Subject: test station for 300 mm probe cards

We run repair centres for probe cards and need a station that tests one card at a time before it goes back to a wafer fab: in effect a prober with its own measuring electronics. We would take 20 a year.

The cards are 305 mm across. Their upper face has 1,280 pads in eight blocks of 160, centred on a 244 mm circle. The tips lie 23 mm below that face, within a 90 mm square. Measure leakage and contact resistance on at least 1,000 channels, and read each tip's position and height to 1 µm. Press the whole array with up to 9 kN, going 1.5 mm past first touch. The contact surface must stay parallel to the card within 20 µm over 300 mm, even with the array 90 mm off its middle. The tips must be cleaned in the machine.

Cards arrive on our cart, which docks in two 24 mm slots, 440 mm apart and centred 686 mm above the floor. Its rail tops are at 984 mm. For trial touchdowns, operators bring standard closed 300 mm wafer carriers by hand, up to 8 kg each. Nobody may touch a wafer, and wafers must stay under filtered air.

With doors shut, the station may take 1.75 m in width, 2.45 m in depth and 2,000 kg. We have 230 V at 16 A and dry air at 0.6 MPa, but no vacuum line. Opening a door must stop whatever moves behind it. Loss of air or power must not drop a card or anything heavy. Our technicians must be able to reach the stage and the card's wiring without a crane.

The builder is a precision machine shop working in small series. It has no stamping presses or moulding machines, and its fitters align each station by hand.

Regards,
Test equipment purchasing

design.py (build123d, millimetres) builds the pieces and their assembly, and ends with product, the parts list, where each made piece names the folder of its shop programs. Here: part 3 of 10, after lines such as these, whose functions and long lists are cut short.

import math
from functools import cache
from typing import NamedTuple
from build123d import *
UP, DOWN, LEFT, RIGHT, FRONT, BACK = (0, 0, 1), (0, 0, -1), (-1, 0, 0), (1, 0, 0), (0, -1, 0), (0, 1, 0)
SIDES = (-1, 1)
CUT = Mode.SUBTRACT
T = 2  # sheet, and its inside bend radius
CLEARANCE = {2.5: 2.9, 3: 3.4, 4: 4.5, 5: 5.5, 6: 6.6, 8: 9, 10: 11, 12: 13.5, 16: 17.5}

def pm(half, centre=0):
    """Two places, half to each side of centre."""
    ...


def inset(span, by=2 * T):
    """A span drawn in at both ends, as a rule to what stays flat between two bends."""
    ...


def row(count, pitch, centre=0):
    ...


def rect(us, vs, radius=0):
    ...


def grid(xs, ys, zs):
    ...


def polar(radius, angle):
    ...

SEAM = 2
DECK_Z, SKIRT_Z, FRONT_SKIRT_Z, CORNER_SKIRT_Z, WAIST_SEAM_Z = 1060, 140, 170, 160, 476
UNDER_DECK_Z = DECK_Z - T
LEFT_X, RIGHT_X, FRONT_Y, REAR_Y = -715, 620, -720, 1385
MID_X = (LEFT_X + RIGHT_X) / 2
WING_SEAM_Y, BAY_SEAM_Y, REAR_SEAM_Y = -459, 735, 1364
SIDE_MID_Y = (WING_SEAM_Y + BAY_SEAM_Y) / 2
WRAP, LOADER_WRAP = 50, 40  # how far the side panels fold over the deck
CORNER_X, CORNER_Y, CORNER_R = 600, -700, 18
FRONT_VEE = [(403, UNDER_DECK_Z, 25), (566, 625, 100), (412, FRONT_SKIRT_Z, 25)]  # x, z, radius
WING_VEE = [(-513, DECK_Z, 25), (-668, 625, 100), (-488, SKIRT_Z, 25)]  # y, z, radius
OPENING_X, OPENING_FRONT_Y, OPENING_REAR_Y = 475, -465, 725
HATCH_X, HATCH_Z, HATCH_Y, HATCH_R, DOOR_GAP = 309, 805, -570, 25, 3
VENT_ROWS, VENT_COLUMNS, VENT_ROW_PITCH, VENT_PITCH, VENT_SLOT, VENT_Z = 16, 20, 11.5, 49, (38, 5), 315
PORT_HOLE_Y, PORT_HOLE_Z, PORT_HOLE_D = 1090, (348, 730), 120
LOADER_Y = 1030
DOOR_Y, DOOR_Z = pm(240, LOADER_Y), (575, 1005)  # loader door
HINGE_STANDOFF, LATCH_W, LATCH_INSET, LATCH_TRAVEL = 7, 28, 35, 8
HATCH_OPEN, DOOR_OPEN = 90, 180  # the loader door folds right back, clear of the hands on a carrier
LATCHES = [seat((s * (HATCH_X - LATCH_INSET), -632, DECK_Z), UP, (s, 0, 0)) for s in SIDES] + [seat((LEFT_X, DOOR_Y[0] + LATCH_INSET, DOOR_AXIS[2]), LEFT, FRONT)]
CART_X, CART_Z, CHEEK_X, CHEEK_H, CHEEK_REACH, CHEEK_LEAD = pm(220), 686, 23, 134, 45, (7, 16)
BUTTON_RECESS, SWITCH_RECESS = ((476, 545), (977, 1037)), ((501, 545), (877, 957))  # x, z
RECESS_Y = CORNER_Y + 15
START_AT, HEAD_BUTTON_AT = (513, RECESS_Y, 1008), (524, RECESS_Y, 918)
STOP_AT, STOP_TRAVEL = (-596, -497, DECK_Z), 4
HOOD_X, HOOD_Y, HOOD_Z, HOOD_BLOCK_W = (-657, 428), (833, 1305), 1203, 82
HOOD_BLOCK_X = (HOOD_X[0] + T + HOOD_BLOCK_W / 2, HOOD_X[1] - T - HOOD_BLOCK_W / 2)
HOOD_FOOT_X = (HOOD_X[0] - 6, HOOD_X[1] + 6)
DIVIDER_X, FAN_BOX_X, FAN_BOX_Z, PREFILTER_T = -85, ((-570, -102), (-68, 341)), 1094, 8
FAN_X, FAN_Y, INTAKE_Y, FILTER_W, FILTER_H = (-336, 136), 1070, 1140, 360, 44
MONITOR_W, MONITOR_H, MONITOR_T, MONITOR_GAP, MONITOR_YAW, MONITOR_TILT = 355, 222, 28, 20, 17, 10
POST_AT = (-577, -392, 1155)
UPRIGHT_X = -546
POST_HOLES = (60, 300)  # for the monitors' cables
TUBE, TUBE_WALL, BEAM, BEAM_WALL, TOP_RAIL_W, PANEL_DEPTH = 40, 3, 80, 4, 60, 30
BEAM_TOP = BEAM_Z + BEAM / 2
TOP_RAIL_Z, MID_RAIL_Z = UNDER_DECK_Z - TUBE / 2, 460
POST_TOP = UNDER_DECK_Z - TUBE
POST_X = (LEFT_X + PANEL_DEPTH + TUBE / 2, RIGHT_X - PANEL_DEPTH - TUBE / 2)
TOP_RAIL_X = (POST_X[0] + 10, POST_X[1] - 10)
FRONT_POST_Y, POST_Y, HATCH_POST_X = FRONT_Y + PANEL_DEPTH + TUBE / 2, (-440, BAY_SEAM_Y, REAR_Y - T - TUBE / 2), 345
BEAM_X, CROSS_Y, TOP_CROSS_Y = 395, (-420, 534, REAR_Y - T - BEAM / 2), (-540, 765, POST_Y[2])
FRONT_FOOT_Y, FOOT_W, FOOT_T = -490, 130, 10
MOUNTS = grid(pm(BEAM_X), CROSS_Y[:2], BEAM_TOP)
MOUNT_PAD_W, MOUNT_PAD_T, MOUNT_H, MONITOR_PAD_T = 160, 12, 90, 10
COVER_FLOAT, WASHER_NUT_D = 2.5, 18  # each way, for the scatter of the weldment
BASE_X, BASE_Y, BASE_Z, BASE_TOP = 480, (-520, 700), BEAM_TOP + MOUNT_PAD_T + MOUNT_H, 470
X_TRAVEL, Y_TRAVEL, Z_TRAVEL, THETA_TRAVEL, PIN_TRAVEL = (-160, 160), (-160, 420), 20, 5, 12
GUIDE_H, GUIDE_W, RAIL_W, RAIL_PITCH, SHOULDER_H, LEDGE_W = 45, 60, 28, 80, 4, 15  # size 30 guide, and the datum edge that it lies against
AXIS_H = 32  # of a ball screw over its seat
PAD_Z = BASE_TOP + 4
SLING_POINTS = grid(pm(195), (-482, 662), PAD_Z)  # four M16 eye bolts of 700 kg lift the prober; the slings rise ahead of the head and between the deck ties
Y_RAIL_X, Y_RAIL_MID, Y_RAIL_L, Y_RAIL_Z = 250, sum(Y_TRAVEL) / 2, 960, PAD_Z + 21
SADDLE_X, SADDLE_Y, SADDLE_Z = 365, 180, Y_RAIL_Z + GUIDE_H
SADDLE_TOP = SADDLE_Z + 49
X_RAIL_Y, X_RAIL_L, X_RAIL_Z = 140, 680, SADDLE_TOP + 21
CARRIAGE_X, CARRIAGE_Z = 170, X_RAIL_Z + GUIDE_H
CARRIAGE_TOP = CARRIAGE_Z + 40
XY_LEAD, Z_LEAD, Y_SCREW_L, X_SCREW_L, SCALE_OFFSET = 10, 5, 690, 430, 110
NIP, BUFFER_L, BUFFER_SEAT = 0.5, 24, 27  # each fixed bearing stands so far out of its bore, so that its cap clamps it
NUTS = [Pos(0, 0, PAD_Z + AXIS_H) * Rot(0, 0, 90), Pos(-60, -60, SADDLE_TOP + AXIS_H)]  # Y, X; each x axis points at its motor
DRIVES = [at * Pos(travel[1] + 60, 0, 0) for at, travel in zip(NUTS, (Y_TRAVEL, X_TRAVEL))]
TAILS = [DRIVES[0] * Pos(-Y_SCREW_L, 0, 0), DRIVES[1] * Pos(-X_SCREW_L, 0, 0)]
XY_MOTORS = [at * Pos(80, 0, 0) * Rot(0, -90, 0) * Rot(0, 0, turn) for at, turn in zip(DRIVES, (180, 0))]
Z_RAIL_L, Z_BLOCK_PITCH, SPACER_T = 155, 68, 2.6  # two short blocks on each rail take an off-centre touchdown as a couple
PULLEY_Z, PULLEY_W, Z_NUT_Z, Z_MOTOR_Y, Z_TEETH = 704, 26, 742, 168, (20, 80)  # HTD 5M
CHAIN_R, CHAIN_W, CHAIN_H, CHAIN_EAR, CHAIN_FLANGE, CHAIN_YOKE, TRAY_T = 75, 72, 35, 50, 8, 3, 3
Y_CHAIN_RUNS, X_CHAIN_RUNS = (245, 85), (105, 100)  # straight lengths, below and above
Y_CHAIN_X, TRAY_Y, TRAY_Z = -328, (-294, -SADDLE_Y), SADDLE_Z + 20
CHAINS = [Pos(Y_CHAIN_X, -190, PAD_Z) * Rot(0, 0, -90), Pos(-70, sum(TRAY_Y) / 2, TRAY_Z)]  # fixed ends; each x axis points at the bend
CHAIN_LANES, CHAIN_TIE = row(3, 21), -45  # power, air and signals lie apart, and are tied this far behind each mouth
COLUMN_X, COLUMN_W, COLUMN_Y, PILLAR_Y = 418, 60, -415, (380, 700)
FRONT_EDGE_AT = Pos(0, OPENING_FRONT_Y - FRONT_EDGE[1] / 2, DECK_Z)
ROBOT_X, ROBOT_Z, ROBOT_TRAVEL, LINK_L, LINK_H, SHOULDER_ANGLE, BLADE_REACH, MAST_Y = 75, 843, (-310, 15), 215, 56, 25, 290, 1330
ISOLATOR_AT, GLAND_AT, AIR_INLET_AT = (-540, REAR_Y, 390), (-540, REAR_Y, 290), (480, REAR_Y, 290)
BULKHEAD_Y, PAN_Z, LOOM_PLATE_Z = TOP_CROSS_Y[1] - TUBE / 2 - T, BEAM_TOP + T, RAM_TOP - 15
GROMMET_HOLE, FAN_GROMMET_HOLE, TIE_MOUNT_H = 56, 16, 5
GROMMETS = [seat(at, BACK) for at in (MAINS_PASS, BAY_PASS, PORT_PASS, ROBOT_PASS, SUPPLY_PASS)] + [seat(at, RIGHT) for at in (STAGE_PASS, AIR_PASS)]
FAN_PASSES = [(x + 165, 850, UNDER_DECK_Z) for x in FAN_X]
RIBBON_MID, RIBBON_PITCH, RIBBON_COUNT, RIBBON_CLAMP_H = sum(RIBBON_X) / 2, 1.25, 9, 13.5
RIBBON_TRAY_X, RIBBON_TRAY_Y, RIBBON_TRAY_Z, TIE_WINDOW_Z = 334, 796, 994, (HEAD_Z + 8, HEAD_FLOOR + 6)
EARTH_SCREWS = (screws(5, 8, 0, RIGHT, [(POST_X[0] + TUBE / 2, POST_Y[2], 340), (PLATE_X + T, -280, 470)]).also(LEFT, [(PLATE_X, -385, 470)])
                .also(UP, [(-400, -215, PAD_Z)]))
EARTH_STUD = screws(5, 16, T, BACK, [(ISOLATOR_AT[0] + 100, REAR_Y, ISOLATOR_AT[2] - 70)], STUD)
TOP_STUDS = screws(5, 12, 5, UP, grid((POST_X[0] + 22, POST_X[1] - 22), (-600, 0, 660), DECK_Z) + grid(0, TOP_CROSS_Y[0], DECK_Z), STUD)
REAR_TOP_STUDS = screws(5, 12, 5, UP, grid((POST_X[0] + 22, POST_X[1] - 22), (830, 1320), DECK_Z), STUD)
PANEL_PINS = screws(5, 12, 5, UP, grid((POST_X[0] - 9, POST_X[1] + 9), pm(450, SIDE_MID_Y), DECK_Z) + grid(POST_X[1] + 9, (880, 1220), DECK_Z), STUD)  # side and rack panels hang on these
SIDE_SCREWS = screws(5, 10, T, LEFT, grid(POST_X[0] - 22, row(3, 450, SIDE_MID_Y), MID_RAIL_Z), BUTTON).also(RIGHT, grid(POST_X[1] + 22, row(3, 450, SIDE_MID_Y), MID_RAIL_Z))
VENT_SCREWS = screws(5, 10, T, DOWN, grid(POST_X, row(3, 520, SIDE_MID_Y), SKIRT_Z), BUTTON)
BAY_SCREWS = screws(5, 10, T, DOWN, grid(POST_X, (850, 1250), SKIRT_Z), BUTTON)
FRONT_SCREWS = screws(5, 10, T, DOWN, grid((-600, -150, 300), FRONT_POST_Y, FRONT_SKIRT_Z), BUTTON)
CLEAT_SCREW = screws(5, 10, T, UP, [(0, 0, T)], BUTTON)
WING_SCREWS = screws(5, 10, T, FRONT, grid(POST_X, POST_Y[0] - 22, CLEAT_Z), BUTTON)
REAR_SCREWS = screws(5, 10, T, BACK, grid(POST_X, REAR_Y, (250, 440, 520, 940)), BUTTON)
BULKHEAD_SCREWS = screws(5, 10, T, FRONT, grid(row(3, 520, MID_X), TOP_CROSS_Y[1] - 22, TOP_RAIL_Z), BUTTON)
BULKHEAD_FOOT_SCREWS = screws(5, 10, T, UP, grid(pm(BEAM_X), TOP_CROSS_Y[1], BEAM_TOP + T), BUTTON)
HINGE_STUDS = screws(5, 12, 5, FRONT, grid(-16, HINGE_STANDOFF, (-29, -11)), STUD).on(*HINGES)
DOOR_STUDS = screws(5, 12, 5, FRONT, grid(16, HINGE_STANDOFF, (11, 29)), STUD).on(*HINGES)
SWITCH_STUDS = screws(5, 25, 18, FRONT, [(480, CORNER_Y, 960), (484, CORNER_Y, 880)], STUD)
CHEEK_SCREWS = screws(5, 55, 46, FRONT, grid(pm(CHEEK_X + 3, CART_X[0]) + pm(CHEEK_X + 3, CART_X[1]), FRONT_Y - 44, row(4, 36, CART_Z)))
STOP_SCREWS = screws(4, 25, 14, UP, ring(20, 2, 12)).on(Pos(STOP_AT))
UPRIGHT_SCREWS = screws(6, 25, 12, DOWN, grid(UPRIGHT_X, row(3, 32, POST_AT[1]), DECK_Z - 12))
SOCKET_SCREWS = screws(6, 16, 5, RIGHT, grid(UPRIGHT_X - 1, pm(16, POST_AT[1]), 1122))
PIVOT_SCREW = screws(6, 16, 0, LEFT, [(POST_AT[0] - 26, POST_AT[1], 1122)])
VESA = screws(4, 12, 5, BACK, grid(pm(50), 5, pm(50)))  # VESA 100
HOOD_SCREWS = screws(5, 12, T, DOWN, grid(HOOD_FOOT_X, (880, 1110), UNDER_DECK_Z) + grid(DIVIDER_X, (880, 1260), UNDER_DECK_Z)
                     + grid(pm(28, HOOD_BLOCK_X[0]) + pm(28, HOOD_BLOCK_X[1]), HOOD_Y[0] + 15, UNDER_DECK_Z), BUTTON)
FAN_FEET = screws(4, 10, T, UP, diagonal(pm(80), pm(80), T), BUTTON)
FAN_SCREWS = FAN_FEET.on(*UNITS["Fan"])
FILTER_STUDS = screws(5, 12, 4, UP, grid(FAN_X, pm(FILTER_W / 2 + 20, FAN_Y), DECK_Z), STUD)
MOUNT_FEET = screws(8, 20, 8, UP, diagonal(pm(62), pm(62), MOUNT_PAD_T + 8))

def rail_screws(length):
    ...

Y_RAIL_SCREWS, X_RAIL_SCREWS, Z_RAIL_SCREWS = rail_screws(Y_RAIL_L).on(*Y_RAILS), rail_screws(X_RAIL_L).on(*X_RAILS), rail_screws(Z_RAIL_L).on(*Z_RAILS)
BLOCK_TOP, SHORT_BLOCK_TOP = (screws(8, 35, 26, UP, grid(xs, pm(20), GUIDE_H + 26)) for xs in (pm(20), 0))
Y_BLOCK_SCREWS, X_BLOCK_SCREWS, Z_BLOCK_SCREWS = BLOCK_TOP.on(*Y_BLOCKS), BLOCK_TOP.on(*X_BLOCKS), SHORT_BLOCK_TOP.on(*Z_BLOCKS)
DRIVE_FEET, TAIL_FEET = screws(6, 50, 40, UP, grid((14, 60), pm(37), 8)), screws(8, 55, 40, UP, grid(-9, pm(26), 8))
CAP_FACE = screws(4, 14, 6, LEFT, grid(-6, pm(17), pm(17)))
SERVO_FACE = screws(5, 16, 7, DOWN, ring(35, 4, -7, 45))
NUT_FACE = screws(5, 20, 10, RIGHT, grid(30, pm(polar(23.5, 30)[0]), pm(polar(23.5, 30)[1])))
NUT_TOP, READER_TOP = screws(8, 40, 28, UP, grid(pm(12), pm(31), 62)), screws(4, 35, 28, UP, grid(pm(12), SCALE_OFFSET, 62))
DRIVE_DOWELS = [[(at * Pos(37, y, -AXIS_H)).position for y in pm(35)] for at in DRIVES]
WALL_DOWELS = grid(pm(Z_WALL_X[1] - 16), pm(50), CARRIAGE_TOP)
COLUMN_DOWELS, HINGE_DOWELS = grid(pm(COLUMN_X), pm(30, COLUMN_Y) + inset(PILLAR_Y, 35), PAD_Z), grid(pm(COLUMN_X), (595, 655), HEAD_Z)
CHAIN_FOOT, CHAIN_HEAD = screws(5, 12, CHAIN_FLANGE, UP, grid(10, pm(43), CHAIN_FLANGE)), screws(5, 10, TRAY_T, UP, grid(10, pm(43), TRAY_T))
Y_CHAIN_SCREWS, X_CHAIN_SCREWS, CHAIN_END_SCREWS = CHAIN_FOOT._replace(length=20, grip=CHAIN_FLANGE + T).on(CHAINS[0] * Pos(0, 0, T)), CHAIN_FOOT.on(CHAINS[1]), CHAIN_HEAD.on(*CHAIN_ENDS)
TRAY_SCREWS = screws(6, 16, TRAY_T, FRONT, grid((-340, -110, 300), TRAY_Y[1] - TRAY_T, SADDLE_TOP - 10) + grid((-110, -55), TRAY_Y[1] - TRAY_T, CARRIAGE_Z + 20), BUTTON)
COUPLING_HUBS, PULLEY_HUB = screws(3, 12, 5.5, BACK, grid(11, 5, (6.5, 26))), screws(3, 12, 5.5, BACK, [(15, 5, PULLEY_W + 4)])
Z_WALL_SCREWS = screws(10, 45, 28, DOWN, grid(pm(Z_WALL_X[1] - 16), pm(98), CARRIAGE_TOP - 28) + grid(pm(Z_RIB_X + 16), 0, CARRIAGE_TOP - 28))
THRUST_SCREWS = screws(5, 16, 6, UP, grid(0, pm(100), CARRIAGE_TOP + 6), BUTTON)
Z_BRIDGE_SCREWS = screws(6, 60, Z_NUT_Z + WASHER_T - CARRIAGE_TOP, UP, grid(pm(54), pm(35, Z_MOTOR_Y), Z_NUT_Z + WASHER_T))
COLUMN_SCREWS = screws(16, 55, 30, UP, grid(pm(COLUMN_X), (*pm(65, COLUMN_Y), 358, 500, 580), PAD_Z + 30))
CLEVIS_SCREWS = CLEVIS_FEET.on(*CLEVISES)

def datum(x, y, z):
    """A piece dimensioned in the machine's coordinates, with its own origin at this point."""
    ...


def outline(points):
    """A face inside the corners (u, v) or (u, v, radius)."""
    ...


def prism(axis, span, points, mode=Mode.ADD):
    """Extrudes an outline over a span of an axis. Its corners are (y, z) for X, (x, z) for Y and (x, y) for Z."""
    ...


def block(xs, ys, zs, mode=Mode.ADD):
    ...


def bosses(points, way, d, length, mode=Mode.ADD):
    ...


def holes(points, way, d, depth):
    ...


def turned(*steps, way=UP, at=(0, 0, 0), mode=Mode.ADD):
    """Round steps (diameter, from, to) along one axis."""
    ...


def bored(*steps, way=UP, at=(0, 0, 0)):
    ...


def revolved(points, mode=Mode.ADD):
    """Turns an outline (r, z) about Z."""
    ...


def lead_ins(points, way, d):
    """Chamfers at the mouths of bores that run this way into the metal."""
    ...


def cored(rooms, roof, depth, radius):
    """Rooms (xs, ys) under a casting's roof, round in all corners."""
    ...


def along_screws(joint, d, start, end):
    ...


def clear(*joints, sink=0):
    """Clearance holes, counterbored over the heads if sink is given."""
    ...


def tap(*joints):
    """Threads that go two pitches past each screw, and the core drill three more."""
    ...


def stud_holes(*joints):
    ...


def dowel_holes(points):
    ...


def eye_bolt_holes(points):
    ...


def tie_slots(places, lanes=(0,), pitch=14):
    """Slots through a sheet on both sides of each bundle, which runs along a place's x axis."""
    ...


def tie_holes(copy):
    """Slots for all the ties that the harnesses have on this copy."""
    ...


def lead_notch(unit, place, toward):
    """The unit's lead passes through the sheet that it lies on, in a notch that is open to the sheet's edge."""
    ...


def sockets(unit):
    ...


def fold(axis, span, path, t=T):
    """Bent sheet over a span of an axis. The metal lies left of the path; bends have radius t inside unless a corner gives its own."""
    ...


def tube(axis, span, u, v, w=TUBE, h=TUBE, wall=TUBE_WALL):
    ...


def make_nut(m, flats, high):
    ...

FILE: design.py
@cache
def make_foot_block():
    with BuildPart() as p:
        revolved([(15, 0), (30, 0), (30, -49), (29, -50), (16, -50), (15, -49)])
    return p.part


# ---------------------------------------------------------------- feet

@cache
def make_foot_plate():
    with BuildPart() as p:
        prism("Z", (0, FOOT_T), rect(pm(FOOT_W / 2), pm(FOOT_W / 2), 2))
        bored((30.5, FOOT_T - 3, FOOT_T))
    return p.part


@cache
def make_foot_stud():
    with BuildPart() as p:
        revolved([(0, -3), (15, -3), (15, 0), (21, 0), (25, 4), (25, 26), (20, 28), (20, 32), (26, 34), (26, 48), (12.5, 48), (12.5, 55), (15, 57), (15, 115), (13, 117), (0, 117)])
        for s in SIDES:  # spanner flats
            block((s * 23, s * 30), pm(30), (32, 48), CUT)
    return p.part


# ---------------------------------------------------------------- covers

@cache
def make_cleat():
    """Spot welded behind a panel and screwed to a post."""
    with BuildPart() as p:
        fold("Y", pm(20), [(-12, 0), (48, 0), (48, 26)])
        clear(CLEAT_SCREW, CLEAT_SCREW.on(Pos(20, 0, 0)))
    return p.part


def make_front_panel():
    left, opening, sill = LEFT_X + WRAP + 1, HATCH_X + DOOR_GAP, HATCH_Z - DOOR_GAP
    low = FRONT_SKIRT_Z + 2 * T
    with BuildPart() as p, datum(0, FRONT_Y, FRONT_SKIRT_Z):
        prism("Y", (FRONT_Y, FRONT_Y + T), [
            (left + 2 * T, low), (left + 2 * T, UNDER_DECK_Z), (-opening, UNDER_DECK_Z), (-opening, sill, HATCH_R + DOOR_GAP), (opening, sill, HATCH_R + DOOR_GAP),
            (opening, UNDER_DECK_Z), *FRONT_VEE, (372, FRONT_SKIRT_Z), (372, low)])
        fold("X", (left + 2 * T, 370), [(FRONT_Y, low + 10), (FRONT_Y, FRONT_SKIRT_Z), (FRONT_POST_Y + 15, FRONT_SKIRT_Z)])
        fold("Z", (low, UNDER_DECK_Z), [(left, FRONT_Y + PANEL_DEPTH), (left, FRONT_Y), (left + 10, FRONT_Y)])
        clear(FRONT_SCREWS, CHEEK_SCREWS)
        stud_holes(HINGE_STUDS)
    return p.part


def make_front_rim():
    with BuildPart() as p, datum(FRONT_VEE[2][0], FRONT_Y + T, FRONT_SKIRT_Z):
        fold("Y", (FRONT_Y + T, CORNER_Y), [(376, FRONT_SKIRT_Z), *FRONT_VEE[::-1], (370, UNDER_DECK_Z)])
    return p.part


def make_corner_cover():
    with BuildPart() as p, datum(CORNER_X, CORNER_Y, CORNER_SKIRT_Z):
        fold("Z", (CORNER_SKIRT_Z, UNDER_DECK_Z), [(378, CORNER_Y), (CORNER_X, CORNER_Y, CORNER_R), (CORNER_X, WING_SEAM_Y - 10)])
        for xs, zs in (BUTTON_RECESS, SWITCH_RECESS):
            prism("Y", (CORNER_Y, RECESS_Y), rect(xs, zs, 3.5), CUT)
        stud_holes(SWITCH_STUDS)
    return p.part


def make_switch_pocket():
    with BuildPart() as p, datum(*START_AT):
        block((470, 549), (CORNER_Y + T, RECESS_Y + 3), (868, 1043))
        for xs, zs in (BUTTON_RECESS, SWITCH_RECESS):
            prism("Y", (CORNER_Y, RECESS_Y), rect(xs, zs, 3.5), CUT)
        holes([START_AT], BACK, 22.3, 3)
        holes([HEAD_BUTTON_AT], BACK, 16.2, 3)
        clear(SWITCH_STUDS)
    return p.part


def make_start_button():
    with BuildPart() as p:
        turned((19, -36, -14), (22, -14, 0), (28, 0, 3), (22, 3, 6))
        sockets("Start button")
    return p.part


def make_start_button_nut():
    return make_nut(22, 27, 5)


def make_head_button():
    with BuildPart() as p:
        turned((14, -28, -12), (16, -12, 0))
        prism("Z", (0, 4), rect(pm(9), pm(9), 5))
        sockets("Head button")
    return p.part


def make_head_button_nut():
    return make_nut(16, 19, 4)


def make_wing_panel():
    rear = POST_Y[0] - TUBE / 2
    with BuildPart() as p, datum(RIGHT_X, WING_SEAM_Y, SKIRT_Z):
        prism("X", (RIGHT_X - T, RIGHT_X), [(rear - 2 * T, DECK_Z), *WING_VEE, (rear - 2 * T, SKIRT_Z)])
        fold("Z", (BEAM_TOP, POST_TOP - 2), [(RIGHT_X, rear - 10), (RIGHT_X, rear), (POST_X[1] - 15, rear)])
        for zs in ((SKIRT_Z, BEAM_TOP - 2), (POST_TOP, DECK_Z)):
            block((RIGHT_X - T, RIGHT_X), (rear - 2 * T, rear), zs)
        clear(WING_SCREWS)
    return p.part


def make_wing_rim():
    with BuildPart() as p, datum(CORNER_X, WING_SEAM_Y, SKIRT_Z):
        fold("X", (CORNER_X, RIGHT_X - T), [(WING_SEAM_Y - 1, DECK_Z), *WING_VEE, (WING_SEAM_Y - 1, SKIRT_Z)])
    return p.part


def make_left_corner():
    rear = POST_Y[0] - TUBE / 2
    with BuildPart() as p, datum(LEFT_X, FRONT_Y, FRONT_SKIRT_Z):
        fold("Z", (FRONT_SKIRT_Z, UNDER_DECK_Z), [(LEFT_X, rear - 2 * T), (LEFT_X, FRONT_Y, CORNER_R), (LEFT_X + WRAP - 1, FRONT_Y)])
        fold("Z", (BEAM_TOP, POST_TOP - 2), [(POST_X[0] + 15, rear), (LEFT_X, rear), (LEFT_X, rear - 10)])
        clear(WING_SCREWS)
    return p.part


def side_sheet(ys, zs):
    """The face of a right-hand panel, with upright flanges that bear on the posts."""
    block((RIGHT_X - T, RIGHT_X), inset(ys), inset(zs))
    fold("Z", inset(zs), [(RIGHT_X - PANEL_DEPTH, ys[0]), (RIGHT_X, ys[0]), (RIGHT_X, ys[1]), (RIGHT_X - PANEL_DEPTH, ys[1])])


@cache
def make_side_panel():
    ys, low, lip = inset((WING_SEAM_Y, BAY_SEAM_Y), SEAM / 2), WAIST_SEAM_Z + SEAM / 2, RIGHT_X - PANEL_DEPTH + T
    with BuildPart() as p, datum(RIGHT_X, SIDE_MID_Y, WAIST_SEAM_Z):
        side_sheet(ys, (low, DECK_Z))
        fold("Y", inset(ys), [(lip, MID_RAIL_Z - 12), (lip, low), (RIGHT_X, low), (RIGHT_X, DECK_Z), (RIGHT_X - WRAP + 1, DECK_Z)])
        clear(SIDE_SCREWS)
        stud_holes(PANEL_PINS)
    return p.part


@cache
def make_vent_panel():
    ys, high = inset((WING_SEAM_Y, BAY_SEAM_Y), SEAM / 2), WAIST_SEAM_Z - SEAM / 2
    slots = [(RIGHT_X, y + VENT_PITCH / 4 * (-1) ** k, z) for k, z in enumerate(row(VENT_ROWS, VENT_ROW_PITCH, VENT_Z)) for y in row(VENT_COLUMNS, VENT_PITCH, SIDE_MID_Y)]
    with BuildPart() as punch:
        with BuildSketch(Plane.YZ):
            SlotOverall(*VENT_SLOT)
        extrude(amount=2 * T, both=True)
    with BuildPart() as p, datum(RIGHT_X, SIDE_MID_Y, SKIRT_Z):
        side_sheet(ys, (SKIRT_Z, high))
        fold("Y", inset(ys), [(POST_X[1] - 15, SKIRT_Z), (RIGHT_X, SKIRT_Z), (RIGHT_X, high), (RIGHT_X - 20, high)])
        clear(VENT_SCREWS)
        with Locations(slots):
            add(punch.part, clean=False, mode=CUT)
    return p.part


def bay_sheet(wrap):
    """The right-hand panel of the rear bay before its openings."""
    ys = inset((BAY_SEAM_Y, REAR_SEAM_Y), SEAM / 2)
    with BuildPart() as p:
        side_sheet(ys, (SKIRT_Z, DECK_Z))
        fold("Y", inset(ys), [(POST_X[1] - 15, SKIRT_Z), (RIGHT_X, SKIRT_Z), (RIGHT_X, DECK_Z), (RIGHT_X - wrap + 1, DECK_Z)])
        clear(BAY_SCREWS)
    return p.part


def make_rack_panel():
    sheet = bay_sheet(WRAP)
    with BuildPart() as p, datum(RIGHT_X, BAY_SEAM_Y, SKIRT_Z):
        add(sheet)
        holes(grid(RIGHT_X, PORT_HOLE_Y, PORT_HOLE_Z), LEFT, PORT_HOLE_D, T)
        stud_holes(PANEL_PINS)
    return p.part


def make_loader_panel():
    sheet = mirror(bay_sheet(LOADER_WRAP), Plane.YZ.offset(MID_X))
    with BuildPart() as p, datum(LEFT_X, BAY_SEAM_Y, SKIRT_Z):
        add(sheet)
        prism("X", (LEFT_X, LEFT_X + T), rect(inset(DOOR_Y, -DOOR_GAP), inset(DOOR_Z, -DOOR_GAP), 3), CUT)
        stud_holes(HINGE_STUDS)
    return p.part


def latch_holes():
    with Locations(LATCHES):
        block(pm(LATCH_W / 2 + 0.1), pm(LATCH_W / 2 + 0.1), (-T, 0), CUT)


def make_loader_door():
    with BuildPart() as p, datum(LEFT_X, LOADER_Y, DOOR_Z[0]):
        block((LEFT_X, LEFT_X + T), DOOR_Y, inset(DOOR_Z))
        fold("Y", inset(DOOR_Y), [(LEFT_X + 16, DOOR_Z[1]), (LEFT_X, DOOR_Z[1]), (LEFT_X, DOOR_Z[0]), (LEFT_X + 16, DOOR_Z[0])])
        latch_holes()
        stud_holes(DOOR_STUDS)
    return p.part


def make_hatch():
    with BuildPart() as p, datum(0, FRONT_Y, HATCH_Z):
        prism("Y", (FRONT_Y, FRONT_Y + T), [(-HATCH_X, HATCH_Z, HATCH_R), (HATCH_X, HATCH_Z, HATCH_R), (HATCH_X, DECK_Z - 10), (-HATCH_X, DECK_Z - 10)])
        fold("X", pm(HATCH_X), [(HATCH_Y, DECK_Z), (FRONT_Y, DECK_Z), (FRONT_Y, DECK_Z - 10)])
        latch_holes()
        stud_holes(DOOR_STUDS)
    return p.part


def make_hatch_seal():
    with BuildPart() as p:  # under the hatch's rear edge
        block(pm(HATCH_X + DOOR_GAP), (-16, 0), (-8, 0))
    return p.part


def hinge_half(s, swing):
    """Knuckle, stop dog, neck through the seam, and a slotted leaf behind the sheet."""
    dog = range(0, 181 - swing // 2, 45)
    turned((10, *sorted((2 * s, 16 * s))))
    block(pm(1), (0, 12), (2 * s, 16 * s))
    block((-s, 28 * s), (9, 12), (2 * s, 38 * s))
    for z in (11 * s, 29 * s):
        prism("Y", (9, 12), rect(sorted((13.25 * s, 35 * s)), pm(2.75, z), 2.75), CUT)
    prism("Z", pm(2), [polar(r, -s * a) for r, a in [(5, a) for a in dog] + [(2.6, a) for a in dog[::-1]]])


@cache
def make_hinge_base(swing=HATCH_OPEN):
    with BuildPart() as p:
        hinge_half(-1, swing)
        turned((4, -2, 16), (7, 16, 17))
    return p.part


@cache
def make_hinge_leaf(swing=HATCH_OPEN):
    with BuildPart() as p:
        hinge_half(1, swing)
        bored((4.05, 2, 16))
    return p.part


@cache
def make_latch_case():
    half = LATCH_W / 2
    with BuildPart() as p:
        prism("Z", (-T, 1.5), rect(pm(half), pm(half), 2))
        block(pm(half + 3), pm(half + 3), (-12, -T))
        prism("X", pm(5), [(-half - 0.5, 0), (half + 0.5, 0), (half, 1.5), (-half, 1.5)])  # barbs
        block(pm(9), pm(5), (-3, 2), CUT)
        block(pm(half + 3), pm(6.1), (-6.4, -T), CUT)
    return p.part


@cache
def make_latch_bolt():
    with BuildPart() as p:
        block((-5, LATCH_INSET + LATCH_TRAVEL), pm(6), (-6.3, -2.3))
        block((LATCH_TRAVEL - 9, 9), pm(4.9), (-2.3, 3))
    return p.part


def rear_sheet(zs):
    xs, edge = (LEFT_X, RIGHT_X), REAR_SEAM_Y + SEAM / 2
    fold("Z", zs, [(xs[1], edge), (xs[1], REAR_Y), (xs[0], REAR_Y), (xs[0], edge)])
    half = CLEARANCE[REAR_SCREWS.m] / 2
    for x, _, z in (at.position for at in REAR_SCREWS.seats):  # slots take up the frame's width
        prism("Y", (REAR_Y - T, REAR_Y), rect(pm(half + COVER_FLOAT, x), pm(half, z), half), CUT)


def make_rear_panel():
    with BuildPart() as p, datum(MID_X, REAR_Y, WAIST_SEAM_Z):
        rear_sheet((WAIST_SEAM_Z + SEAM / 2, UNDER_DECK_Z))
    return p.part


def make_service_panel():
    with BuildPart() as p, datum(MID_X, REAR_Y, SKIRT_Z):
        rear_sheet((SKIRT_Z, WAIST_SEAM_Z - SEAM / 2))
        for at, d in ((ISOLATOR_AT, 22.3), (GLAND_AT, 20.3), (AIR_INLET_AT, 16.3)):
            holes([at], FRONT, d, T)
        stud_holes(EARTH_STUD)
    return p.part


def make_bulkhead():
    face = BULKHEAD_Y
    with BuildPart() as p, datum(MID_X, TOP_CROSS_Y[1], BEAM_TOP):
        fold("X", inset(TOP_RAIL_X, 35), [(face, UNDER_DECK_Z - 6), (face, BEAM_TOP), (face + 38, BEAM_TOP)])
        prism("Y", (face, face + T), rect(pm(180, ROBOT_X), (870, RIBBON_TRAY_Z - 4), 15), CUT)  # wafer slit
        holes([at.position for at in GROMMETS if at.position.Y == face], BACK, GROMMET_HOLE, T)
        for x, low in zip(pm(RIBBON_MID), (-1, 9)):
            prism("Y", (face, face + T), rect(pm(47, x), (RIBBON_TRAY_Z + low, POST_TOP + 2), 3), CUT)
        tie_holes("Bulkhead-1")
        clear(BULKHEAD_SCREWS, BULKHEAD_FOOT_SCREWS)
    return p.part

def make_top_cover():
    left, right, notch, rear = LEFT_X + WRAP + 1, RIGHT_X - WRAP - 1, HATCH_X + DOOR_GAP, OPENING_REAR_Y
    with BuildPart() as p, datum(0, 0, UNDER_DECK_Z):
        prism("Z", (UNDER_DECK_Z, DECK_Z), [
            (LEFT_X, FRONT_Y, CORNER_R), (-notch, FRONT_Y), (-notch, HATCH_Y + DOOR_GAP, 3), (notch, HATCH_Y + DOOR_GAP, 3), (notch, FRONT_Y),
            (392, FRONT_Y, 5), (392, CORNER_Y, 3), (CORNER_X, CORNER_Y, CORNER_R), (CORNER_X, WING_SEAM_Y), (right, WING_SEAM_Y), (right, rear), (OPENING_X, rear),
            (OPENING_X, OPENING_FRONT_Y, 3), (-OPENING_X, OPENING_FRONT_Y, 3), (-OPENING_X, rear), (left, rear), (left, WING_SEAM_Y), (LEFT_X, WING_SEAM_Y)])
        clear(STOP_SCREWS, UPRIGHT_SCREWS)
        holes([STOP_AT, (*POST_AT[:2], DECK_Z)], DOWN, 20, T)
        stud_holes(TOP_STUDS)
        lead_notch("Front edge", FRONT_EDGE_AT, BACK)
    return p.part


def make_bay_top_cover():
    left, step, right, front = LEFT_X + LOADER_WRAP + 1, LEFT_X + WRAP + 1, RIGHT_X - WRAP - 1, OPENING_REAR_Y + 1
    with BuildPart() as p, datum(0, FAN_Y, UNDER_DECK_Z):
        prism("Z", (UNDER_DECK_Z, DECK_Z), [(step, front), (right, front), (right, REAR_Y), (left, REAR_Y), (left, BAY_SEAM_Y), (step, BAY_SEAM_Y)])
        for x in FAN_X:
            prism("Z", (UNDER_DECK_Z, DECK_Z), rect(pm(FILTER_W / 2 - 15, x), pm(FILTER_W / 2 - 15, FAN_Y), 10), CUT)
        clear(HOOD_SCREWS)
        stud_holes(REAR_TOP_STUDS, FILTER_STUDS)
        holes(FAN_PASSES, UP, FAN_GROMMET_HOLE, T)
    return p.part


# ---------------------------------------------------------------- hood and clean air

def make_hood():
    with BuildPart() as p, datum(HOOD_X[0], HOOD_Y[0], HOOD_Z):
        fold("Y", (HOOD_Y[0], HOOD_Y[1] - 2 * T), [(HOOD_X[1], DECK_Z), (HOOD_X[1], HOOD_Z), (HOOD_X[0], HOOD_Z), (HOOD_X[0], DECK_Z)])
        fold("X", inset(HOOD_X), [(HOOD_Y[1], DECK_Z), (HOOD_Y[1], HOOD_Z), (HOOD_Y[1] - 10, HOOD_Z)])
    return p.part


@cache
def make_hood_foot():
    with BuildPart() as p, datum(HOOD_FOOT_X[1], HOOD_Y[0], DECK_Z):
        prism("X", pm(6, HOOD_FOOT_X[1]), [(844, DECK_Z), (1155, DECK_Z), (1140, DECK_Z + 25), (844, DECK_Z + 25)])
        tap(HOOD_SCREWS)
    return p.part


@cache
def make_hood_block():
    with BuildPart() as p, datum(HOOD_BLOCK_X[1], HOOD_Y[0], DECK_Z):
        prism("Y", (HOOD_Y[0], HOOD_Y[0] + 25), rect(pm(HOOD_BLOCK_W / 2, HOOD_BLOCK_X[1]), (DECK_Z, HOOD_Z - T), 2.5))
        tap(HOOD_SCREWS)
    return p.part


def make_divider():
    with BuildPart() as p, datum(DIVIDER_X, HOOD_Y[0], DECK_Z):
        prism("X", pm(14, DIVIDER_X), [(HOOD_Y[0], DECK_Z), (HOOD_Y[1] - 10, DECK_Z), (HOOD_Y[1] - 10, DECK_Z + 50), (HOOD_Y[0], DECK_Z + 50, 5)])
        tap(HOOD_SCREWS)
    return p.part


def fan_box(k):
    """A plenum, stitch welded on the cover over each filter."""
    xs, ys = FAN_BOX_X[k], (HOOD_Y[0] + 2, HOOD_Y[1] - 10)
    fold("Y", inset(ys), [(xs[1], DECK_Z), (xs[1], FAN_BOX_Z), (xs[0], FAN_BOX_Z), (xs[0], DECK_Z)])
    fold("X", inset(xs), [(ys[1], DECK_Z), (ys[1], FAN_BOX_Z), (ys[0], FAN_BOX_Z), (ys[0], DECK_Z)])
    holes([(FAN_X[k], INTAKE_Y, FAN_BOX_Z)], DOWN, 130, T)
    clear(FAN_SCREWS)


def make_left_fan_box():
    with BuildPart() as p, datum(FAN_X[0], FAN_Y, FAN_BOX_Z):
        fan_box(0)
    return p.part


def make_right_fan_box():
    with BuildPart() as p, datum(FAN_X[1], FAN_Y, FAN_BOX_Z):
        fan_box(1)
    return p.part


def prefilter(k):
    block(FAN_BOX_X[k], (HOOD_Y[0] + 2, HOOD_Y[1] - 10), (FAN_BOX_Z, FAN_BOX_Z + PREFILTER_T))


def make_left_prefilter():
    with BuildPart() as p, datum(FAN_X[0], FAN_Y, FAN_BOX_Z):
        prefilter(0)
    return p.part


def make_right_prefilter():
    with BuildPart() as p, datum(FAN_X[1], FAN_Y, FAN_BOX_Z):
        prefilter(1)
    return p.part


@cache
def make_fan():
    with BuildPart() as p:
        prism("Z", (-10, 0), rect(pm(90), pm(90), 8))
        bored((130, -10, 0))
        turned((170, -28, -26), (60, -26, -6))
        with PolarLocations(0, 9):
            block((55, 84), pm(1), (-26, -10))
        tap(FAN_FEET)
        sockets("Fan")
    return p.part


@cache
def make_hepa_filter():
    with BuildPart() as p:
        block(pm(FILTER_W / 2), pm(FILTER_W / 2), (-FILTER_H, 0))
        for zs in ((-3, 0), (-FILTER_H, 3 - FILTER_H)):
            block(pm(FILTER_W / 2 - 15), pm(FILTER_W / 2 - 15), zs, CUT)
    return p.part


@cache
def make_filter_clamp():
    edge, low = FAN_Y + FILTER_W / 2 + 4, UNDER_DECK_Z - FILTER_H - T
    with BuildPart() as p, datum(FAN_X[0], FAN_Y, UNDER_DECK_Z):
        fold("X", pm(150, FAN_X[0]), [(edge - 19, low), (edge, low), (edge, UNDER_DECK_Z - T), (edge + 28, UNDER_DECK_Z - T)])
        left, right = pm(FILTER_W / 2 + T, FAN_X[0])
        fold("Z", inset((low, UNDER_DECK_Z), 4 * T), [(right, edge - 20), (right, edge), (left, edge), (left, edge - 20)])
        clear(FILTER_STUDS)
    return p.part


# ---------------------------------------------------------------- cart guides, stop button, monitors

@cache
def make_cart_base():
    with BuildPart() as p, datum(CART_X[1], FRONT_Y, CART_Z):
        prism("Y", (FRONT_Y - 5, FRONT_Y), rect(pm(41, CART_X[1]), pm(CHEEK_H / 2 + 4, CART_Z), 5))
        clear(CHEEK_SCREWS)
    return p.part


@cache
def make_cart_cheek():
    x, y = CART_X[1] + CHEEK_X, FRONT_Y - 5
    with BuildPart() as p, datum(x, y, CART_Z):
        prism("Z", pm(CHEEK_H / 2, CART_Z), [(x - 11, y), (x - 11, y - CHEEK_REACH + CHEEK_LEAD[1]), (x - 11 + CHEEK_LEAD[0], y - CHEEK_REACH), (x + 11, y - CHEEK_REACH), (x + 11, y)])
        clear(CHEEK_SCREWS, sink=10)
        holes([(x + 11, y - 22, CART_Z)], LEFT, 10, 22)
    return p.part


@cache
def make_cart_plunger():
    with BuildPart() as p:
        revolved([(0, -25), (3, -25, 2.5), (3, -22), (5, -22), (5, 0), (8, 0), (8, 10), (17, 10, 2), (17, 24, 3), (0, 24)])
    return p.part


def make_stop_flange():
    with BuildPart() as p, datum(*STOP_AT):
        turned((94, 0, 8), at=STOP_AT)
        bored((20, 0, 8), at=STOP_AT)
        clear(STOP_SCREWS)
    return p.part


def make_stop_base():
    with BuildPart() as p, datum(*STOP_AT):
        turned((64, 8, 40), at=STOP_AT)
        bored((20, 8, 12), (56, 12, 40), at=STOP_AT)
        clear(STOP_SCREWS)
    return p.part


def make_stop_switch():
    with BuildPart() as p:
        revolved([(0, 32), (28, 32), (28, 40), (34, 40), (34, 53), (33, 54), (34, 55), (34, 68, 6), (0, 68)])
        bored((24, 54 - STOP_TRAVEL, 58), (20.1, 58, 68))
        sockets("Stop switch")
    return p.part


def make_stop_head():
    with BuildPart() as p:
        revolved([(0, 54), (11.9, 54), (11.9, 58), (10, 58), (10, 72.5), (22, 72.5), (22, 80), (27, 85), (27, 95, 4), (0, 96)])
    return p.part


def make_monitor_upright():
    with BuildPart() as p, datum(UPRIGHT_X, POST_AT[1], DECK_Z):
        prism("X", pm(6, UPRIGHT_X), [(-437, DECK_Z), (-342, DECK_Z), (-342, 1142, 5), (-388, 1257, 4), (-400, 1257, 4), (-408, 1165, 6), (-437, 1155, 4)])
        tap(UPRIGHT_SCREWS)
        clear(SOCKET_SCREWS, sink=8)
    return p.part


def make_monitor_socket():
    with BuildPart() as p, datum(*POST_AT):
        prism("Z", (POST_AT[2] - 55, POST_AT[2] - 10), rect((POST_AT[0] - 22, UPRIGHT_X - 6), pm(25, POST_AT[1]), 3))
        bored((20, -55, -10), at=POST_AT)
        tap(SOCKET_SCREWS, PIVOT_SCREW)
    return p.part


def make_monitor_pivot():
    with BuildPart() as p:
        turned((19.95, -54, -10), (44, -10, 0))
        bored((15, -54, 0))  # cables
    return p.part


def make_monitor_post():
    with BuildPart() as p:
        tube("Z", (-10, 2 * MONITOR_H + MONITOR_GAP + 9), 0, 0, 25, 25, 2)
        split(bisect_by=Plane.XY.rotated((MONITOR_TILT, 0, 0)))
        holes(grid(0, 12.5, POST_HOLES), FRONT, 16, 2)
    return p.part


@cache
def make_monitor_arm():
    with BuildPart() as p:
        prism("Y", (0, 5), rect((-62, MONITOR_W / 2 - 3), pm(62), 5))
        clear(VESA)
    return p.part


@cache
def make_monitor():
    with BuildPart() as p:
        prism("Y", (-MONITOR_T, 0), rect(pm(MONITOR_W / 2), pm(MONITOR_H / 2), 3))
        block(pm(MONITOR_W / 2 - 6), (-MONITOR_T, 1.5 - MONITOR_T), pm(MONITOR_H / 2 - 9, 3), CUT)
        tap(VESA)
        sockets("Monitor")
    return p.part


# ---------------------------------------------------------------- base and XY stages

@cache
def make_air_mount():
    top = MOUNT_PAD_T + MOUNT_H
    with BuildPart() as p:
        prism("Z", (MOUNT_PAD_T, MOUNT_PAD_T + 8), rect(pm(75), pm(75), 10))
        turned((140, MOUNT_PAD_T, top - 14), (100, top - 14, top), (19.6, top, top + 12))
        clear(MOUNT_FEET)
        sockets("Air mount")
    return p.part


def base_as_cast(stock=0):
    """A ribbed table, open below, with raised pads. stock lies on the faces that are machined."""
    wall, roof, low = 14, BASE_TOP - 26, BASE_Z - stock
    rib_x, rib_y = (-BASE_X + wall / 2, -Y_RAIL_X, 0, Y_RAIL_X, BASE_X - wall / 2), (BASE_Y[0] + wall / 2, -300, -60, 180, 420, BASE_Y[1] - wall / 2)
    with BuildPart() as p, datum(0, 0, BASE_Z):
        prism("Z", (low, BASE_TOP), rect(pm(BASE_X), BASE_Y, 25))
        fillet(p.edges().group_by(Axis.Z)[-1], 2)
        cored([(inset(xs, wall / 2), inset(ys, wall / 2)) for xs in zip(rib_x, rib_x[1:]) for ys in zip(rib_y, rib_y[1:])], roof, roof - low, 12)
        for x, y, _ in MOUNTS:  # a post over each mount, tied to the rib under the Y rail and to the outer wall
            turned((64, low, roof), at=(x, y, 0))
            block((math.copysign(Y_RAIL_X, x), math.copysign(rib_x[-1], x)), pm(wall / 2, y), (BASE_Z + 20, roof))
        for s in SIDES:
            block(pm(25, s * Y_RAIL_X), pm(Y_RAIL_L / 2, Y_RAIL_MID), (BASE_TOP, Y_RAIL_Z + SHOULDER_H * (s < 0) + stock))
            block(pm(38, s * COLUMN_X), (-505, PILLAR_Y[1] - 4), (BASE_TOP, PAD_Z + stock))
        bosses([(x, y, BASE_TOP) for x, y, _ in SLING_POINTS], UP, 44, PAD_Z + stock - BASE_TOP)
        block(pm(130), (-380, 570), (BASE_TOP, PAD_Z + stock))
        block((-COLUMN_X, Y_CHAIN_X + CHAIN_EAR), (-505, CHAINS[0].position.Y + 5), (BASE_TOP, PAD_Z + stock))
    return p.part


def make_base_casting():
    casting = base_as_cast()
    with BuildPart() as p:
        add(casting)
        with datum(0, 0, BASE_Z):
            block((-Y_RAIL_X - RAIL_W / 2, 0), BASE_Y, (Y_RAIL_Z, Y_RAIL_Z + SHOULDER_H), CUT)
            seats = [(x, y, BASE_Z) for x, y, _ in MOUNTS]
            holes(seats, UP, 20, 15)
            lead_ins(seats, UP, 20)
            tap(Y_RAIL_SCREWS, DRIVE_FEET.on(DRIVES[0]), TAIL_FEET.on(TAILS[0]), COLUMN_SCREWS, CLEVIS_SCREWS, Y_CHAIN_SCREWS, EARTH_SCREWS)
            dowel_holes(DRIVE_DOWELS[0] + COLUMN_DOWELS)
            holes(SLING_POINTS, DOWN, 16, 30)  # M16, through the roof
    return p.part


def rail_section(play=0):
    flank, waist = RAIL_W / 2 + play, 11 + play
    half = [(flank, 0), (flank, 13 + play), (waist, 15 + play), (waist, 19 - play), (flank, 21 - play), (flank, 26 + play)]
    return half + [(-y, z) for y, z in half[::-1]]


def guide_rail(length):
    prism("X", pm(length / 2), rail_section())
    clear(rail_screws(length), sink=12)


@cache
def make_y_rail():
    with BuildPart() as p:
        guide_rail(Y_RAIL_L)
    return p.part


@cache
def make_x_rail():
    with BuildPart() as p:
        guide_rail(X_RAIL_L)
    return p.part


@cache
def make_z_rail():
    with BuildPart() as p:
        guide_rail(Z_RAIL_L)
    return p.part


@cache
def make_guide_block():
    with BuildPart() as p:
        block(pm(35), pm(GUIDE_W / 2), (6, GUIDE_H))
        block(pm(46), pm(GUIDE_W / 2 - 1), (6, GUIDE_H - 2))  # ball returns
        block(pm(49), pm(GUIDE_W / 2 - 3), (7, GUIDE_H - 4))  # wipers
        turned((7, 49, 53), (4, 53, 55), (6, 55, 58), way=RIGHT, at=(0, 0, 35))  # grease nipple
        prism("X", pm(49), rail_section(0.02), CUT)
        tap(BLOCK_TOP)
    return p.part


@cache
def make_lift_block():
    with BuildPart() as p:
        block(pm(20), pm(GUIDE_W / 2), (6, GUIDE_H))
        block(pm(30.5), pm(GUIDE_W / 2 - 1), (6, GUIDE_H - 2))  # ball returns
        block(pm(33.5), pm(GUIDE_W / 2 - 3), (7, GUIDE_H - 4))  # wipers
        prism("X", pm(33.5), rail_section(0.02), CUT)
        tap(SHORT_BLOCK_TOP)
    return p.part


@cache
def make_drive_housing():
    with BuildPart() as p:
        block((NIP, 80), pm(45), (-AXIS_H, AXIS_H - 2))
        prism("Z", (-20, AXIS_H), rect((22, 62), pm(22), 8.5), CUT)  # reach to lock nut and coupling
        bored((32, 0, 18), (28, 18, 30), (36, 50, 80), (50, 76, 80), way=RIGHT)  # H7 for the 7002 pair and the motor's pilot; the disc coupling takes their offset
        lead_ins([(NIP, 0, 0)], RIGHT, 32)
        lead_ins([(80, 0, 0)], LEFT, 50)
        clear(DRIVE_FEET, sink=25)
        tap(CAP_FACE, SERVO_FACE.on(DRIVES[0].inverse() * XY_MOTORS[0]))
        dowel_holes([at - DRIVES[1].position for at in DRIVE_DOWELS[1]])
    return p.part


@cache
def make_bearing_cap():
    with BuildPart() as p:
        turned((58, -6, 0), way=RIGHT)
        chamfer(p.edges().sort_by(Axis.X)[0], 0.5)
        bored((BUFFER_SEAT, -6, 0), way=RIGHT)
        clear(CAP_FACE)
    return p.part


@cache
def make_tail_housing():
    with BuildPart() as p:
        block((-24, 6), pm(36), (-AXIS_H, 24))
        bored((32, -24, 1), (BUFFER_SEAT, 1, 6), way=RIGHT)  # H7; the 6002 floats as the screw warms
        lead_ins([(-24, 0, 0)], RIGHT, 32)
        clear(TAIL_FEET, sink=20)
    return p.part


def sleeve(outside, inside, start, end):
    turned((outside, start, end))
    bored((inside, start, end))


@cache
def make_fixed_bearing_outer():
    with BuildPart() as p:
        sleeve(32, 20.5, 0, 18)
    return p.part


@cache
def make_fixed_bearing_inner():
    with BuildPart() as p:
        sleeve(20.4, 15, 0, 18)
    return p.part


@cache
def make_tail_bearing_outer():
    with BuildPart() as p:
        sleeve(32, 20.9, 0, 9)
    return p.part


@cache
def make_tail_bearing_inner():
    with BuildPart() as p:
        sleeve(20.4, 15, 0, 9)
    return p.part


def ball_screw(length):
    turned((15, -length - 10, -length), (20, -length, 0), (15, 0, 30), (12, 30, 47))


def ball_nut():
    turned((36, -20, 20), (58, 20, 30), way=RIGHT)
    block(pm(40), pm(40), pm(22), Mode.INTERSECT)
    turned((7, 28, 33), (4, 33, 35), (6, 35, 38), way=BACK, at=(25, 0, 0))  # grease nipple
    bored((20.1, -20, 30), way=RIGHT)
    clear(NUT_FACE)


def make_y_ball_screw():
    with BuildPart() as p:
        ball_screw(Y_SCREW_L)
    return p.part


def make_y_ball_nut():
    with BuildPart() as p:
        ball_nut()
    return p.part


def make_x_ball_screw():
    with BuildPart() as p:
        ball_screw(X_SCREW_L)
    return p.part


def make_x_ball_nut():
    with BuildPart() as p:
        ball_nut()
    return p.part


@cache
def make_lock_nut():
    with BuildPart() as p:
        turned((20, 0, 1), (25, 1, 8))
        bored((15, 0, 8))
    return p.part


@cache
def make_coupling():
    with BuildPart() as p:
        turned((32, 0, 13), (26, 13, 21), (32, 21, 34))
        bored((12, 0, 13), (15, 13, 21), (14, 21, 34))
        for zs in ((0, 13), (21, 34)):
            block((0, 16), pm(0.5), zs, CUT)
        clear(COUPLING_HUBS, sink=12)
        tap(COUPLING_HUBS)
    return p.part


def servo_case(square, length, pilot, shaft, face):
    prism("Z", (-length + 25, 0), rect(pm(square / 2), pm(square / 2), 5))
    turned((square - 6, -length, -length + 25), (pilot - 0.04, 0, 3))
    bored((shaft + 0.1, -20, 3))
    clear(face)
    along_screws(face, 2 * face.m + 4, -length, 0)


@cache
def make_stage_motor():
    with BuildPart() as p:
        servo_case(60, 110, 50, 14, SERVO_FACE)
        prism("Y", pm(12), rect(pm(11), (-133, -105), 4))  # angled socket
        sockets("Stage motor")
    return p.part


@cache
def make_stage_motor_shaft():
    with BuildPart() as p:
        turned((14, -20, 30))
    return p.part


@cache
def make_nut_bracket():
    with BuildPart() as p:
        block(pm(20), pm(40), (-24, 34))
        bored((36.05, -20, 20), way=RIGHT)
        lead_ins([(20, 0, 0)], LEFT, 36.05)
        tap(NUT_FACE, NUT_TOP)
    return p.part


@cache
def make_buffer():
    with BuildPart() as p:
        turned((BUFFER_SEAT + 0.08, -4, 0), (38, 0, BUFFER_L))
        bored((23, -4, BUFFER_L))
    return p.part


def scale_strip(travel):
    block(inset(travel, -25), pm(9, SCALE_OFFSET), (-AXIS_H, 6 - AXIS_H))


def make_y_scale():
    with BuildPart() as p:
        scale_strip(Y_TRAVEL)
    return p.part


def make_x_scale():
    with BuildPart() as p:
        scale_strip(X_TRAVEL)
    return p.part


@cache
def make_scale_reader():
    with BuildPart() as p:
        block(pm(20), pm(9, SCALE_OFFSET), (7 - AXIS_H, -8))
        block(pm(18), pm(6, SCALE_OFFSET), (-8, 34))
        tap(READER_TOP)
        sockets("Scale reader")
    return p.part


def saddle_as_cast(stock=0):
    low, ledge = SADDLE_Z - stock, -Y_RAIL_X - GUIDE_W / 2
    with BuildPart() as p, datum(0, 0, SADDLE_Z):
        prism("Z", (low, SADDLE_TOP + stock), [(-SADDLE_X, -SADDLE_Y - stock), (SADDLE_X, -SADDLE_Y - stock), (SADDLE_X, SADDLE_Y, 12), (-SADDLE_X, SADDLE_Y, 12)])
        cored([(xs, ys) for xs in ((-205, -52), pm(38), (52, 205)) for ys in ((-105, -32), (32, 105))], SADDLE_TOP - 22, 35, 10)
        for s in SIDES:
            block(pm(X_RAIL_L / 2), pm(32, s * X_RAIL_Y), (SADDLE_TOP, X_RAIL_Z + SHOULDER_H * (s < 0) + stock))
        block((ledge - LEDGE_W, ledge + stock), pm(SADDLE_Y), (low - SHOULDER_H, SADDLE_Z))
    return p.part


def make_saddle():
    casting = saddle_as_cast()
    with BuildPart() as p:
        add(casting)
        with datum(0, 0, SADDLE_Z):
            block(pm(SADDLE_X), (-X_RAIL_Y - RAIL_W / 2, 0), (X_RAIL_Z, X_RAIL_Z + SHOULDER_H), CUT)
            clear(Y_BLOCK_SCREWS, NUT_TOP.on(NUTS[0]), READER_TOP.on(NUTS[0]), sink=50)
            tap(X_RAIL_SCREWS, DRIVE_FEET.on(DRIVES[1]), TAIL_FEET.on(TAILS[1]), TRAY_SCREWS)
            dowel_holes(DRIVE_DOWELS[1])
            eye_bolt_holes(grid(pm(315), 0, SADDLE_TOP))
    return p.part


def carriage_as_cast(stock=0):
    half = [(CARRIAGE_X, -SADDLE_Y - stock, 0), (CARRIAGE_X, SADDLE_Y, 12), (66, SADDLE_Y, 12), (66, Z_MOTOR_Y + 52, 8)]
    with BuildPart() as p, datum(0, 0, CARRIAGE_Z):
        prism("Z", (CARRIAGE_Z - stock, CARRIAGE_TOP + stock), half + [(-x, y, r) for x, y, r in half[::-1]])
        block(pm(CARRIAGE_X), (-SADDLE_Y - stock, stock - X_RAIL_Y - GUIDE_W / 2), (CARRIAGE_Z - SHOULDER_H - stock, CARRIAGE_Z))
    return p.part


def make_carriage():
    casting = carriage_as_cast()
    with BuildPart() as p:
        add(casting)
        with datum(0, 0, CARRIAGE_Z):
            bored((57, CARRIAGE_TOP - 28, CARRIAGE_TOP), (46, CARRIAGE_Z, CARRIAGE_TOP))  # H7 for the thrust bearing
            prism("Z", (CARRIAGE_TOP - NIP, CARRIAGE_TOP), rect(pm(40), pm(114), 12), CUT)
            lead_ins([(0, 0, CARRIAGE_TOP - NIP)], DOWN, 57)
            clear(X_BLOCK_SCREWS, NUT_TOP.on(NUTS[1]), READER_TOP.on(NUTS[1]), Z_WALL_SCREWS, sink=15)
            tap(THRUST_SCREWS, Z_BRIDGE_SCREWS, TRAY_SCREWS)
            dowel_holes(WALL_DOWELS)
            eye_bolt_holes(grid(0, pm(145), CARRIAGE_TOP))
    return p.part


def energy_chain(low, high):
    """A ribbed sleeve that unrolls from its flange, with one straight run below and one above."""
    hub, top = Axis((low, 0, CHAIN_R + CHAIN_H / 2), FRONT), 2 * CHAIN_R + CHAIN_H

    def section(x, z, under):
        return Plane.YZ.offset(x) * outline(rect(pm(CHAIN_W / 2 - under), pm(CHAIN_H / 2 - under, z)))

    def sleeve_of(under):
        return [Solid.extrude(section(0, CHAIN_H / 2, under), (low, 0, 0)), Solid.revolve(section(low, CHAIN_H / 2, under), 180, hub),
                Solid.extrude(section(low, top - CHAIN_H / 2, under), (-high, 0, 0))]
    add(sleeve_of(2))
    add([Solid.extrude(section(low - k, z, 0), (-12, 0, 0)) for run, z in ((low, CHAIN_H / 2), (high, top - CHAIN_H / 2)) for k in range(4, run - 12, 20)])
    add([Solid.revolve(section(low, CHAIN_H / 2, 0).rotate(hub, angle), 9, hub) for angle in range(3, 180, 15)])
    block((0, 20), pm(CHAIN_EAR), (0, CHAIN_FLANGE))
    add(sleeve_of(4), mode=CUT)
    clear(CHAIN_FOOT)


def make_y_chain():
    with BuildPart() as p:
        energy_chain(*Y_CHAIN_RUNS)
    return p.part


def make_x_chain():
    with BuildPart() as p:
        energy_chain(*X_CHAIN_RUNS)
    return p.part


@cache
def make_chain_end():
    with BuildPart() as p:
        block((0, 20), pm(CHAIN_EAR), (-CHAIN_YOKE - CHAIN_H, 0))
        block((0, 20), pm(CHAIN_W / 2 + 0.1), (-CHAIN_YOKE - CHAIN_H, 0.1 - CHAIN_YOKE), CUT)
        tap(CHAIN_HEAD)
    return p.part


def make_cable_tray():
    (front, rear), low = TRAY_Y, TRAY_Z - TRAY_T
    with BuildPart() as p, datum(0, rear, TRAY_Z):
        fold("X", (Y_CHAIN_X - CHAIN_EAR, 320), [(front, low + 18), (front, low), (rear, low), (rear, SADDLE_TOP)], TRAY_T)
        clear(TRAY_SCREWS)
        tap(X_CHAIN_SCREWS)
        tie_slots([CHAINS[1] * Pos(CHAIN_TIE, 0, 0)], CHAIN_LANES, CHAIN_LANES[-1])
        tie_holes("Cable tray-1")
        holes([READER_PASS], DOWN, 20, TRAY_T)
    return p.part
